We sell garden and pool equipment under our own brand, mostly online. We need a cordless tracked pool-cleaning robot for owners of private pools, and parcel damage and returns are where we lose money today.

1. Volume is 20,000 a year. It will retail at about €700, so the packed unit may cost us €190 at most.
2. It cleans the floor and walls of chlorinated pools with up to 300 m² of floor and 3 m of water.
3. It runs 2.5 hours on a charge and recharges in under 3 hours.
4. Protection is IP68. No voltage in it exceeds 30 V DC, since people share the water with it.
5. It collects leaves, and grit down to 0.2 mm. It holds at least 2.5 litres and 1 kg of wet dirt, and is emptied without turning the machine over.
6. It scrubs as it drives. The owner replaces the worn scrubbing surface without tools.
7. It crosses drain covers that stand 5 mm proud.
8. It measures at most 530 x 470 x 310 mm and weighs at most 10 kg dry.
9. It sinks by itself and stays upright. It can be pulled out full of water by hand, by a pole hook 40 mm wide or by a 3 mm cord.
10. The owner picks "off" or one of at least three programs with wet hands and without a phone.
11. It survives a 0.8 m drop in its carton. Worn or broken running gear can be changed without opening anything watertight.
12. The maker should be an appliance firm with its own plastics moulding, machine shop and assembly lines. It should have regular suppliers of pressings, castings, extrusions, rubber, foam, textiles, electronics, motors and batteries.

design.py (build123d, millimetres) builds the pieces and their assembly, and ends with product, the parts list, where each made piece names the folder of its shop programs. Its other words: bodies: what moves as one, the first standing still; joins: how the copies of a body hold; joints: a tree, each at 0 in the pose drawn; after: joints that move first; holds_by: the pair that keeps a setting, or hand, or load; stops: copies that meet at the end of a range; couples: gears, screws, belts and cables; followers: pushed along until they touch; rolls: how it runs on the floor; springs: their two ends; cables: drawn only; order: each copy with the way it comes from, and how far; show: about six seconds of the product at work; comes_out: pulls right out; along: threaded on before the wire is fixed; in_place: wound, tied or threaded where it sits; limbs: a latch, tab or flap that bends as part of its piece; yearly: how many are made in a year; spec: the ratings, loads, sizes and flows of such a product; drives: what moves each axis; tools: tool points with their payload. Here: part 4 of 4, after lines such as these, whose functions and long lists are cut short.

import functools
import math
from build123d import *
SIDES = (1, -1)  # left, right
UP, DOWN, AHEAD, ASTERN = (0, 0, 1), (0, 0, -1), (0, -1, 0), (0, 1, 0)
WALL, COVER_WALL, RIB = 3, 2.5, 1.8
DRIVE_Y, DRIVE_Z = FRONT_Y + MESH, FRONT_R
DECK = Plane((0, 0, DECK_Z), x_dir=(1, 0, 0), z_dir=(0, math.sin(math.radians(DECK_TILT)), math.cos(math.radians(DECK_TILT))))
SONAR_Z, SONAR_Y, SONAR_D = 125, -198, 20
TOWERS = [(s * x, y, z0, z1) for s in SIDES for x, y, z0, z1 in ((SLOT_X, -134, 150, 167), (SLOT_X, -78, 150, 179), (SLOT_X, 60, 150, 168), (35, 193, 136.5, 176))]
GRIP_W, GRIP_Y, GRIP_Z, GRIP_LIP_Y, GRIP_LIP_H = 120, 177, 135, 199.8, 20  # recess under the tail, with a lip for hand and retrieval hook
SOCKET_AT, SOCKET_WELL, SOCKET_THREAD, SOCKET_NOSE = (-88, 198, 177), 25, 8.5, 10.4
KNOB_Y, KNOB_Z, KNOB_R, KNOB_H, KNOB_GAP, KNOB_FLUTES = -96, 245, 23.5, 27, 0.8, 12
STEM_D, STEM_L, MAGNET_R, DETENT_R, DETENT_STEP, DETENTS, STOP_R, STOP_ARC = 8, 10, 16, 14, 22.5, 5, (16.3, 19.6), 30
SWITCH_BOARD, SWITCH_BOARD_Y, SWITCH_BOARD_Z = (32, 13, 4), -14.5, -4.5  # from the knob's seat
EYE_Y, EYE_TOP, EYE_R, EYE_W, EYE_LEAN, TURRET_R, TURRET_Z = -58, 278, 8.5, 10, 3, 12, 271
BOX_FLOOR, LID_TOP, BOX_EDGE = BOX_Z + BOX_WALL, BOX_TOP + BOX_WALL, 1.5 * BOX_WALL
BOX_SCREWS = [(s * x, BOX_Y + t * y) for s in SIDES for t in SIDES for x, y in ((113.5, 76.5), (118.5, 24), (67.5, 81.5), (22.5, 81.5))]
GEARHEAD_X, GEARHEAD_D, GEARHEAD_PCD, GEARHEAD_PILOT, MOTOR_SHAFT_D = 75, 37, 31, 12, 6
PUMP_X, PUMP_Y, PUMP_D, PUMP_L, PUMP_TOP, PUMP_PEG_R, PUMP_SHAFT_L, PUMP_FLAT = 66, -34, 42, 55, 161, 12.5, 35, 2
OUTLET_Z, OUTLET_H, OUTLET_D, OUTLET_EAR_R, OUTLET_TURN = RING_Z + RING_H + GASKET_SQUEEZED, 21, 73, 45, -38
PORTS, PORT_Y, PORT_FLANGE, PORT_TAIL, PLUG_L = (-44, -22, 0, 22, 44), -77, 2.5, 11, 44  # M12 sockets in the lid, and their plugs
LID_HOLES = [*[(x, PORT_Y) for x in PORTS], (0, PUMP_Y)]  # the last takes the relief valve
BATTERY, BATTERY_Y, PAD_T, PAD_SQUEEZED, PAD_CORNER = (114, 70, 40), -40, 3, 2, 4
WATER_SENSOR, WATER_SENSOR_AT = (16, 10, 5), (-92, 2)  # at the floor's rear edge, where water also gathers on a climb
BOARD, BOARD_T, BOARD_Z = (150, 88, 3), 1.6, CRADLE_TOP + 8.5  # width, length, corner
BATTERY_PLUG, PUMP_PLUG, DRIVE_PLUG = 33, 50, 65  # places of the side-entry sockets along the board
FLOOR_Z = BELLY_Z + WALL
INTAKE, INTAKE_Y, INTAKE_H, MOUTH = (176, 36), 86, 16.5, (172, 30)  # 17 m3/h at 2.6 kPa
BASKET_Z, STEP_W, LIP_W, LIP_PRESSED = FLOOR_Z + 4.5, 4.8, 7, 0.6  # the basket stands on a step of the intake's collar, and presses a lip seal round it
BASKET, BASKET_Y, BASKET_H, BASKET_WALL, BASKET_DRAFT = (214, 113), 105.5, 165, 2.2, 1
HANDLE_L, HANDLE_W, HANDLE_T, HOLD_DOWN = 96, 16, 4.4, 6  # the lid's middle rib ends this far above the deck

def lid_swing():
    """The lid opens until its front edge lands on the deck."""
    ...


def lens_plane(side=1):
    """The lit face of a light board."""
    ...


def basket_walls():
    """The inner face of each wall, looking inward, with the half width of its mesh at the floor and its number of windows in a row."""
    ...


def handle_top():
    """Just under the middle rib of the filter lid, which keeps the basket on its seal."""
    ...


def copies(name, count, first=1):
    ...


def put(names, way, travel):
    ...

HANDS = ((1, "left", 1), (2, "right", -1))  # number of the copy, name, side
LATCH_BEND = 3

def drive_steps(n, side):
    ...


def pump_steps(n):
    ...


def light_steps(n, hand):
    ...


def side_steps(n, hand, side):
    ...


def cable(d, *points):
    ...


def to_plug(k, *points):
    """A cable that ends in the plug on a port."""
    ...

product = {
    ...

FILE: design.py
    # Rails
    #   22.2 V (25.2 V full), 2.4 A and 6 A peak: battery, through its protection board, a 6.3 A fuse and the main switch (a MOSFET), to the four motor stages and the lights
    #   3.3 V standby, under 0.1 mA: a micropower regulator ahead of the main switch, to the switch board alone
    #   3.3 V, 0.6 A: step-down converter behind the main switch or the adapter, to controller, gyroscope and sensor
    #   25.2 V, 3 A: mains adapter, through the charge socket, a 4 A fuse, the charge switch and a blocking diode, to the battery in 2.4 h;
    #     the controller closes that switch only while the pack's thermistor reads 0 to 45 C
    # Loads and inputs
    #   gearmotors, 0.3 A and 1.2 A peak, and pump motors, 0.83 A and 1.8 A peak: a sensorless three-phase stage each, three cores inside the box;
    #     over I2C the controller gives each stage its motor's constants, start ramp and current limit, and reads its current and faults
    #   light boards, 15 mA each and 65 mA into a shorted lead: a resistor and a transistor each on the main board, two cores through the outer ports
    #   switch board and ultrasonic sensor: controller inputs, three and four cores through the inner ports
    #   water sensor: a controller input, two cores inside the box; once it is wet, the controller stops the four motor stages, opens the charge switch and keeps them so
    #   In all 2 x 18.5 + 2 x 7 + 2 = 53 W, which 95% of the pack's 142 Wh feeds for 2.5 h.
    #   There is no stop button: the knob's middle position opens the main switch without the controller, which stops the motors on a stall or dry running.
    "cables": [
        cable(5, ((BATTERY[0] / 2, BATTERY_Y, 60), (1, 0, 0)), ((94, -23, 77), (0, 0.7, 0.7)), ((BOARD[0] / 2 - 1, BATTERY_Y + BATTERY_PLUG, BOARD_Z + 6), (-1, 0, 0))),
        *[cable(3, ((s * (GEARHEAD_X - 60), DRIVE_Y, DRIVE_Z + 18), UP), ((s * 40, -116, 105), (s, 0, 0)), ((s * DRIVE_PLUG, -99, 98), (0, 1, -0.3)), ((s * DRIVE_PLUG, BATTERY_Y - BOARD[1] / 2 + 1, BOARD_Z + 5), ASTERN)) for s in SIDES],
        cable(2, ((*WATER_SENSOR_AT, BOX_FLOOR + WATER_SENSOR[2]), UP), ((1 - BOARD[0] / 2, BATTERY_Y + BATTERY_PLUG, BOARD_Z + 5), (1, 0, 0))),
        # The leads of the pump motors and of the ports are 100 longer, so that the box's lid can be lifted to plug them
        *[cable(3, ((s * PUMP_X, PUMP_Y, PUMP_TOP - PUMP_L), DOWN), ((s * PUMP_PLUG, PUMP_Y, BOARD_Z + 5), (-s, 0, 0))) for s in SIDES],
        *[cable(3, ((x, PORT_Y, LID_TOP - PORT_TAIL), DOWN), ((x, PORT_Y, BOARD_Z + BOARD_T + 6), DOWN)) for x in PORTS],
        # The shell's leads have loops, so that it can lie beside the hull while their plugs are screwed on
        *[to_plug(2 + 2 * s, (lens_plane(s).from_local_coords((0, -3.6, -BOARD_T)), ASTERN), ((s * 120, -110, 168), ASTERN), ((s * 120, -30, 168), ASTERN), ((s * 120, -16, 154), DOWN), ((s * 120, -30, 140), AHEAD),
                  ((s * 116, -80, 143), AHEAD), ((s * 88, -106, 166), (-s, 0, 1)), ((s * 58, -88, 196), (-s, 0.8, 0))) for s in SIDES],
        to_plug(2, ((0, SONAR_Y + 17, SONAR_Z), ASTERN), ((0, -138, 142), (0, 1, 1.2)), ((0, -98, 188), ASTERN)),
        to_plug(3, ((0, KNOB_Y + SWITCH_BOARD_Y + 3.8, KNOB_Z + SWITCH_BOARD_Z - BOARD_T), DOWN), ((10, -116, 190), (0.1, -0.3, -1)), ((22, -150, 140), (0.5, -1, -0.5)), ((50, -168, 130), (1, 0, 0)), ((68, -148, 140), (0, 1, 0.5)), ((46, -116, 176), (-0.5, 0.6, 1)), ((30, -90, 196), (-0.7, 1, -0.2))),
        to_plug(1, (Vector(SOCKET_AT) - (0, 0, 15), DOWN), ((-112, 176, 142), (-1, -1.2, 0)), ((-132, 130, 142), AHEAD), ((-132, -85, 142), AHEAD), ((-85, -124, 146), (1, 0, 0.1)), ((-32, -116, 174), (0.4, 0.4, 1)), ((-23, -93, 190), ASTERN)),
    ],
    "order": [
        {"put": ["Hull-1"]},
        {"group": "panel", "steps": [{"put": ["Front panel-1"]}, put("Ultrasonic sensor-1", ASTERN, 25)]},
        put("@panel", AHEAD, 40),
        put(copies("Panel screw", 4), ASTERN, 20),
        put([*copies("Drain flap", 2), "Suction strip-1", "Centre support-1"], DOWN, 60),
        put(copies("Support screw", 2), DOWN, 20),
        put("Intake seal-1", UP, 165),

        {"group": "sealed unit", "steps": [
            {"put": ["Motor box-1"]},
            *[step for n, _, s in HANDS for step in drive_steps(n, s)],
            put(["Battery-1", "Desiccant-1", "Water sensor-1"], UP, 85),
            put("Battery pad-1", UP, 45),
            put("Battery cradle-1", UP, 75),
            put(copies("Cradle screw", 4), UP, 80),
            put("Main board-1", UP, 35),
            put(copies("Board screw", 4), UP, 40),
            put("Box seal-1", UP, 10),
            {"group": "box lid", "steps": [
                {"put": ["Box lid-1"]},
                put([*copies("Port", len(PORTS)), "Relief valve-1"], UP, 35),
                put(copies("Port nut", len(LID_HOLES)), DOWN, 15),
                *[step for n, _, _ in HANDS for step in pump_steps(n)],
            ]},
            put("@box lid", UP, 25),
            put(copies("Box screw", len(BOX_SCREWS)), UP, 25),
            put(copies("Guide ring", 2), UP, 40),
            put(copies("Ring screw", 6), UP, 65),
            put(copies("Impeller", 2), UP, 50),
            put(copies("Impeller screw", 2), UP, 40),
        ]},
        put("@sealed unit", UP, 190),
        put(copies("Foot screw", 4), DOWN, 25),
        {"group": "shell", "steps": [
            {"put": ["Shell-1"]},
            *[step for n, hand, _ in HANDS for step in light_steps(n, hand)],
            put("Charge socket-1", DOWN, 35),
            put("Socket nut-1", UP, 25),
            put("Socket cap-1", UP, 25),
            {"group": "roof", "steps": [
                {"put": ["Roof-1"]},
                put(["Eye-1", "Switch board-1", *copies("Outlet", 2)], DOWN, 60),
                {"put": ["Switch potting-1"], "in_place": "poured"},
                put([*copies("Eye screw", 2), *copies("Outlet screw", 4)], DOWN, 35),
                put(copies("Outlet gasket", 2), DOWN, 20),
                put("Detent spring-1", UP, 30),
                put("Detent ball-1", UP, 25),
                {"group": "knob", "steps": [{"put": ["Knob-1"]}, put("Magnet-1", DOWN, 20)]},
                put("@knob", UP, 40),
                put("Knob washer-1", DOWN, 15),
                put("Knob screw-1", DOWN, 25),
            ]},
            put("@roof", UP, 35),
            put(copies("Roof screw", 4), DOWN, 90),
            put(["Nose float-1", *copies("Side float", 2)], DOWN, 80),
        ]},
        put(copies("Plug", len(PORTS)), UP, 25),  # with the shell lying beside the hull, on its leads
        put("@shell", UP, 90),
        put(copies("Shell screw", len(TOWERS)), DOWN, 195),
        *[step for n, hand, s in HANDS for step in side_steps(n, hand, s)],
        {"group": "basket", "steps": [
            {"put": ["Basket-1"]},
            *[{"put": [name], "path": [list(plane.z_dir * 3), [0, 0, 160]]} for name, (plane, _, _) in zip([*copies("Long mesh", 2), *copies("Short mesh", 2)], basket_walls())],
            put("Intake flap-1", UP, 135),
            {"group": "basket cover", "steps": [{"put": ["Basket cover-1"]}, put("Cover mesh-1", DOWN, 25)]},
            put("@basket cover", UP, 30),
        ]},
        put("@basket", UP, 215),
        *[put(f"Hinge pin-{n}", (s, 0, 0), 80) for n, _, s in HANDS],
        put("Filter lid-1", DECK.z_dir, 40),
    ],
    "show": [
        {"move": {"knob": DETENT_STEP}, "seconds": 0.5},
        {"light": True, "seconds": 0.3},
        {"move": {"roll": 330, "left pump": 1440, "right pump": 1440, "flap": 55}, "seconds": 2, "steady": True},
        {"move": {"roll": 0, "left pump": 2520, "right pump": 2520}, "seconds": 1.5, "steady": True},
        {"move": {"knob": 0, "flap": 0, "left latch": LATCH_BEND, "right latch": LATCH_BEND}, "seconds": 0.4},
        {"move": {"lid": lid_swing()}, "seconds": 0.9},
        {"move": {"basket": 150}, "seconds": 0.9},
    ],
    "spec": {"size": [477, 419, 278], "grams": 8000, "volts": 22.2, "watts": 53, "ip": 68, "run_hours": 2.5,
             "loads": [{"on": "Eye-1", "newtons": 230, "way": list(UP), "at": [0, EYE_Y, EYE_TOP - 2]},  # lifted out full of water
                       {"on": "Hull-1", "newtons": 230, "way": list(ASTERN), "at": [0, GRIP_LIP_Y - WALL / 2, GRIP_Z - GRIP_LIP_H / 2]},
                       {"on": "Basket cover-1", "newtons": 45, "way": list(UP), "at": [0, BASKET_Y, BASKET_Z + BASKET_H + handle_top() - HANDLE_T]}],  # a clogged basket, full of water
             "flows": [{"of": "water", "bar": 0.03, "in": [0, INTAKE_Y, FLOOR_Z], "out": [s * PUMP_X, PUMP_Y + 20, OUTLET_Z + 8], "open": {"flap": 55}, "bore": 6} for s in SIDES]},
}
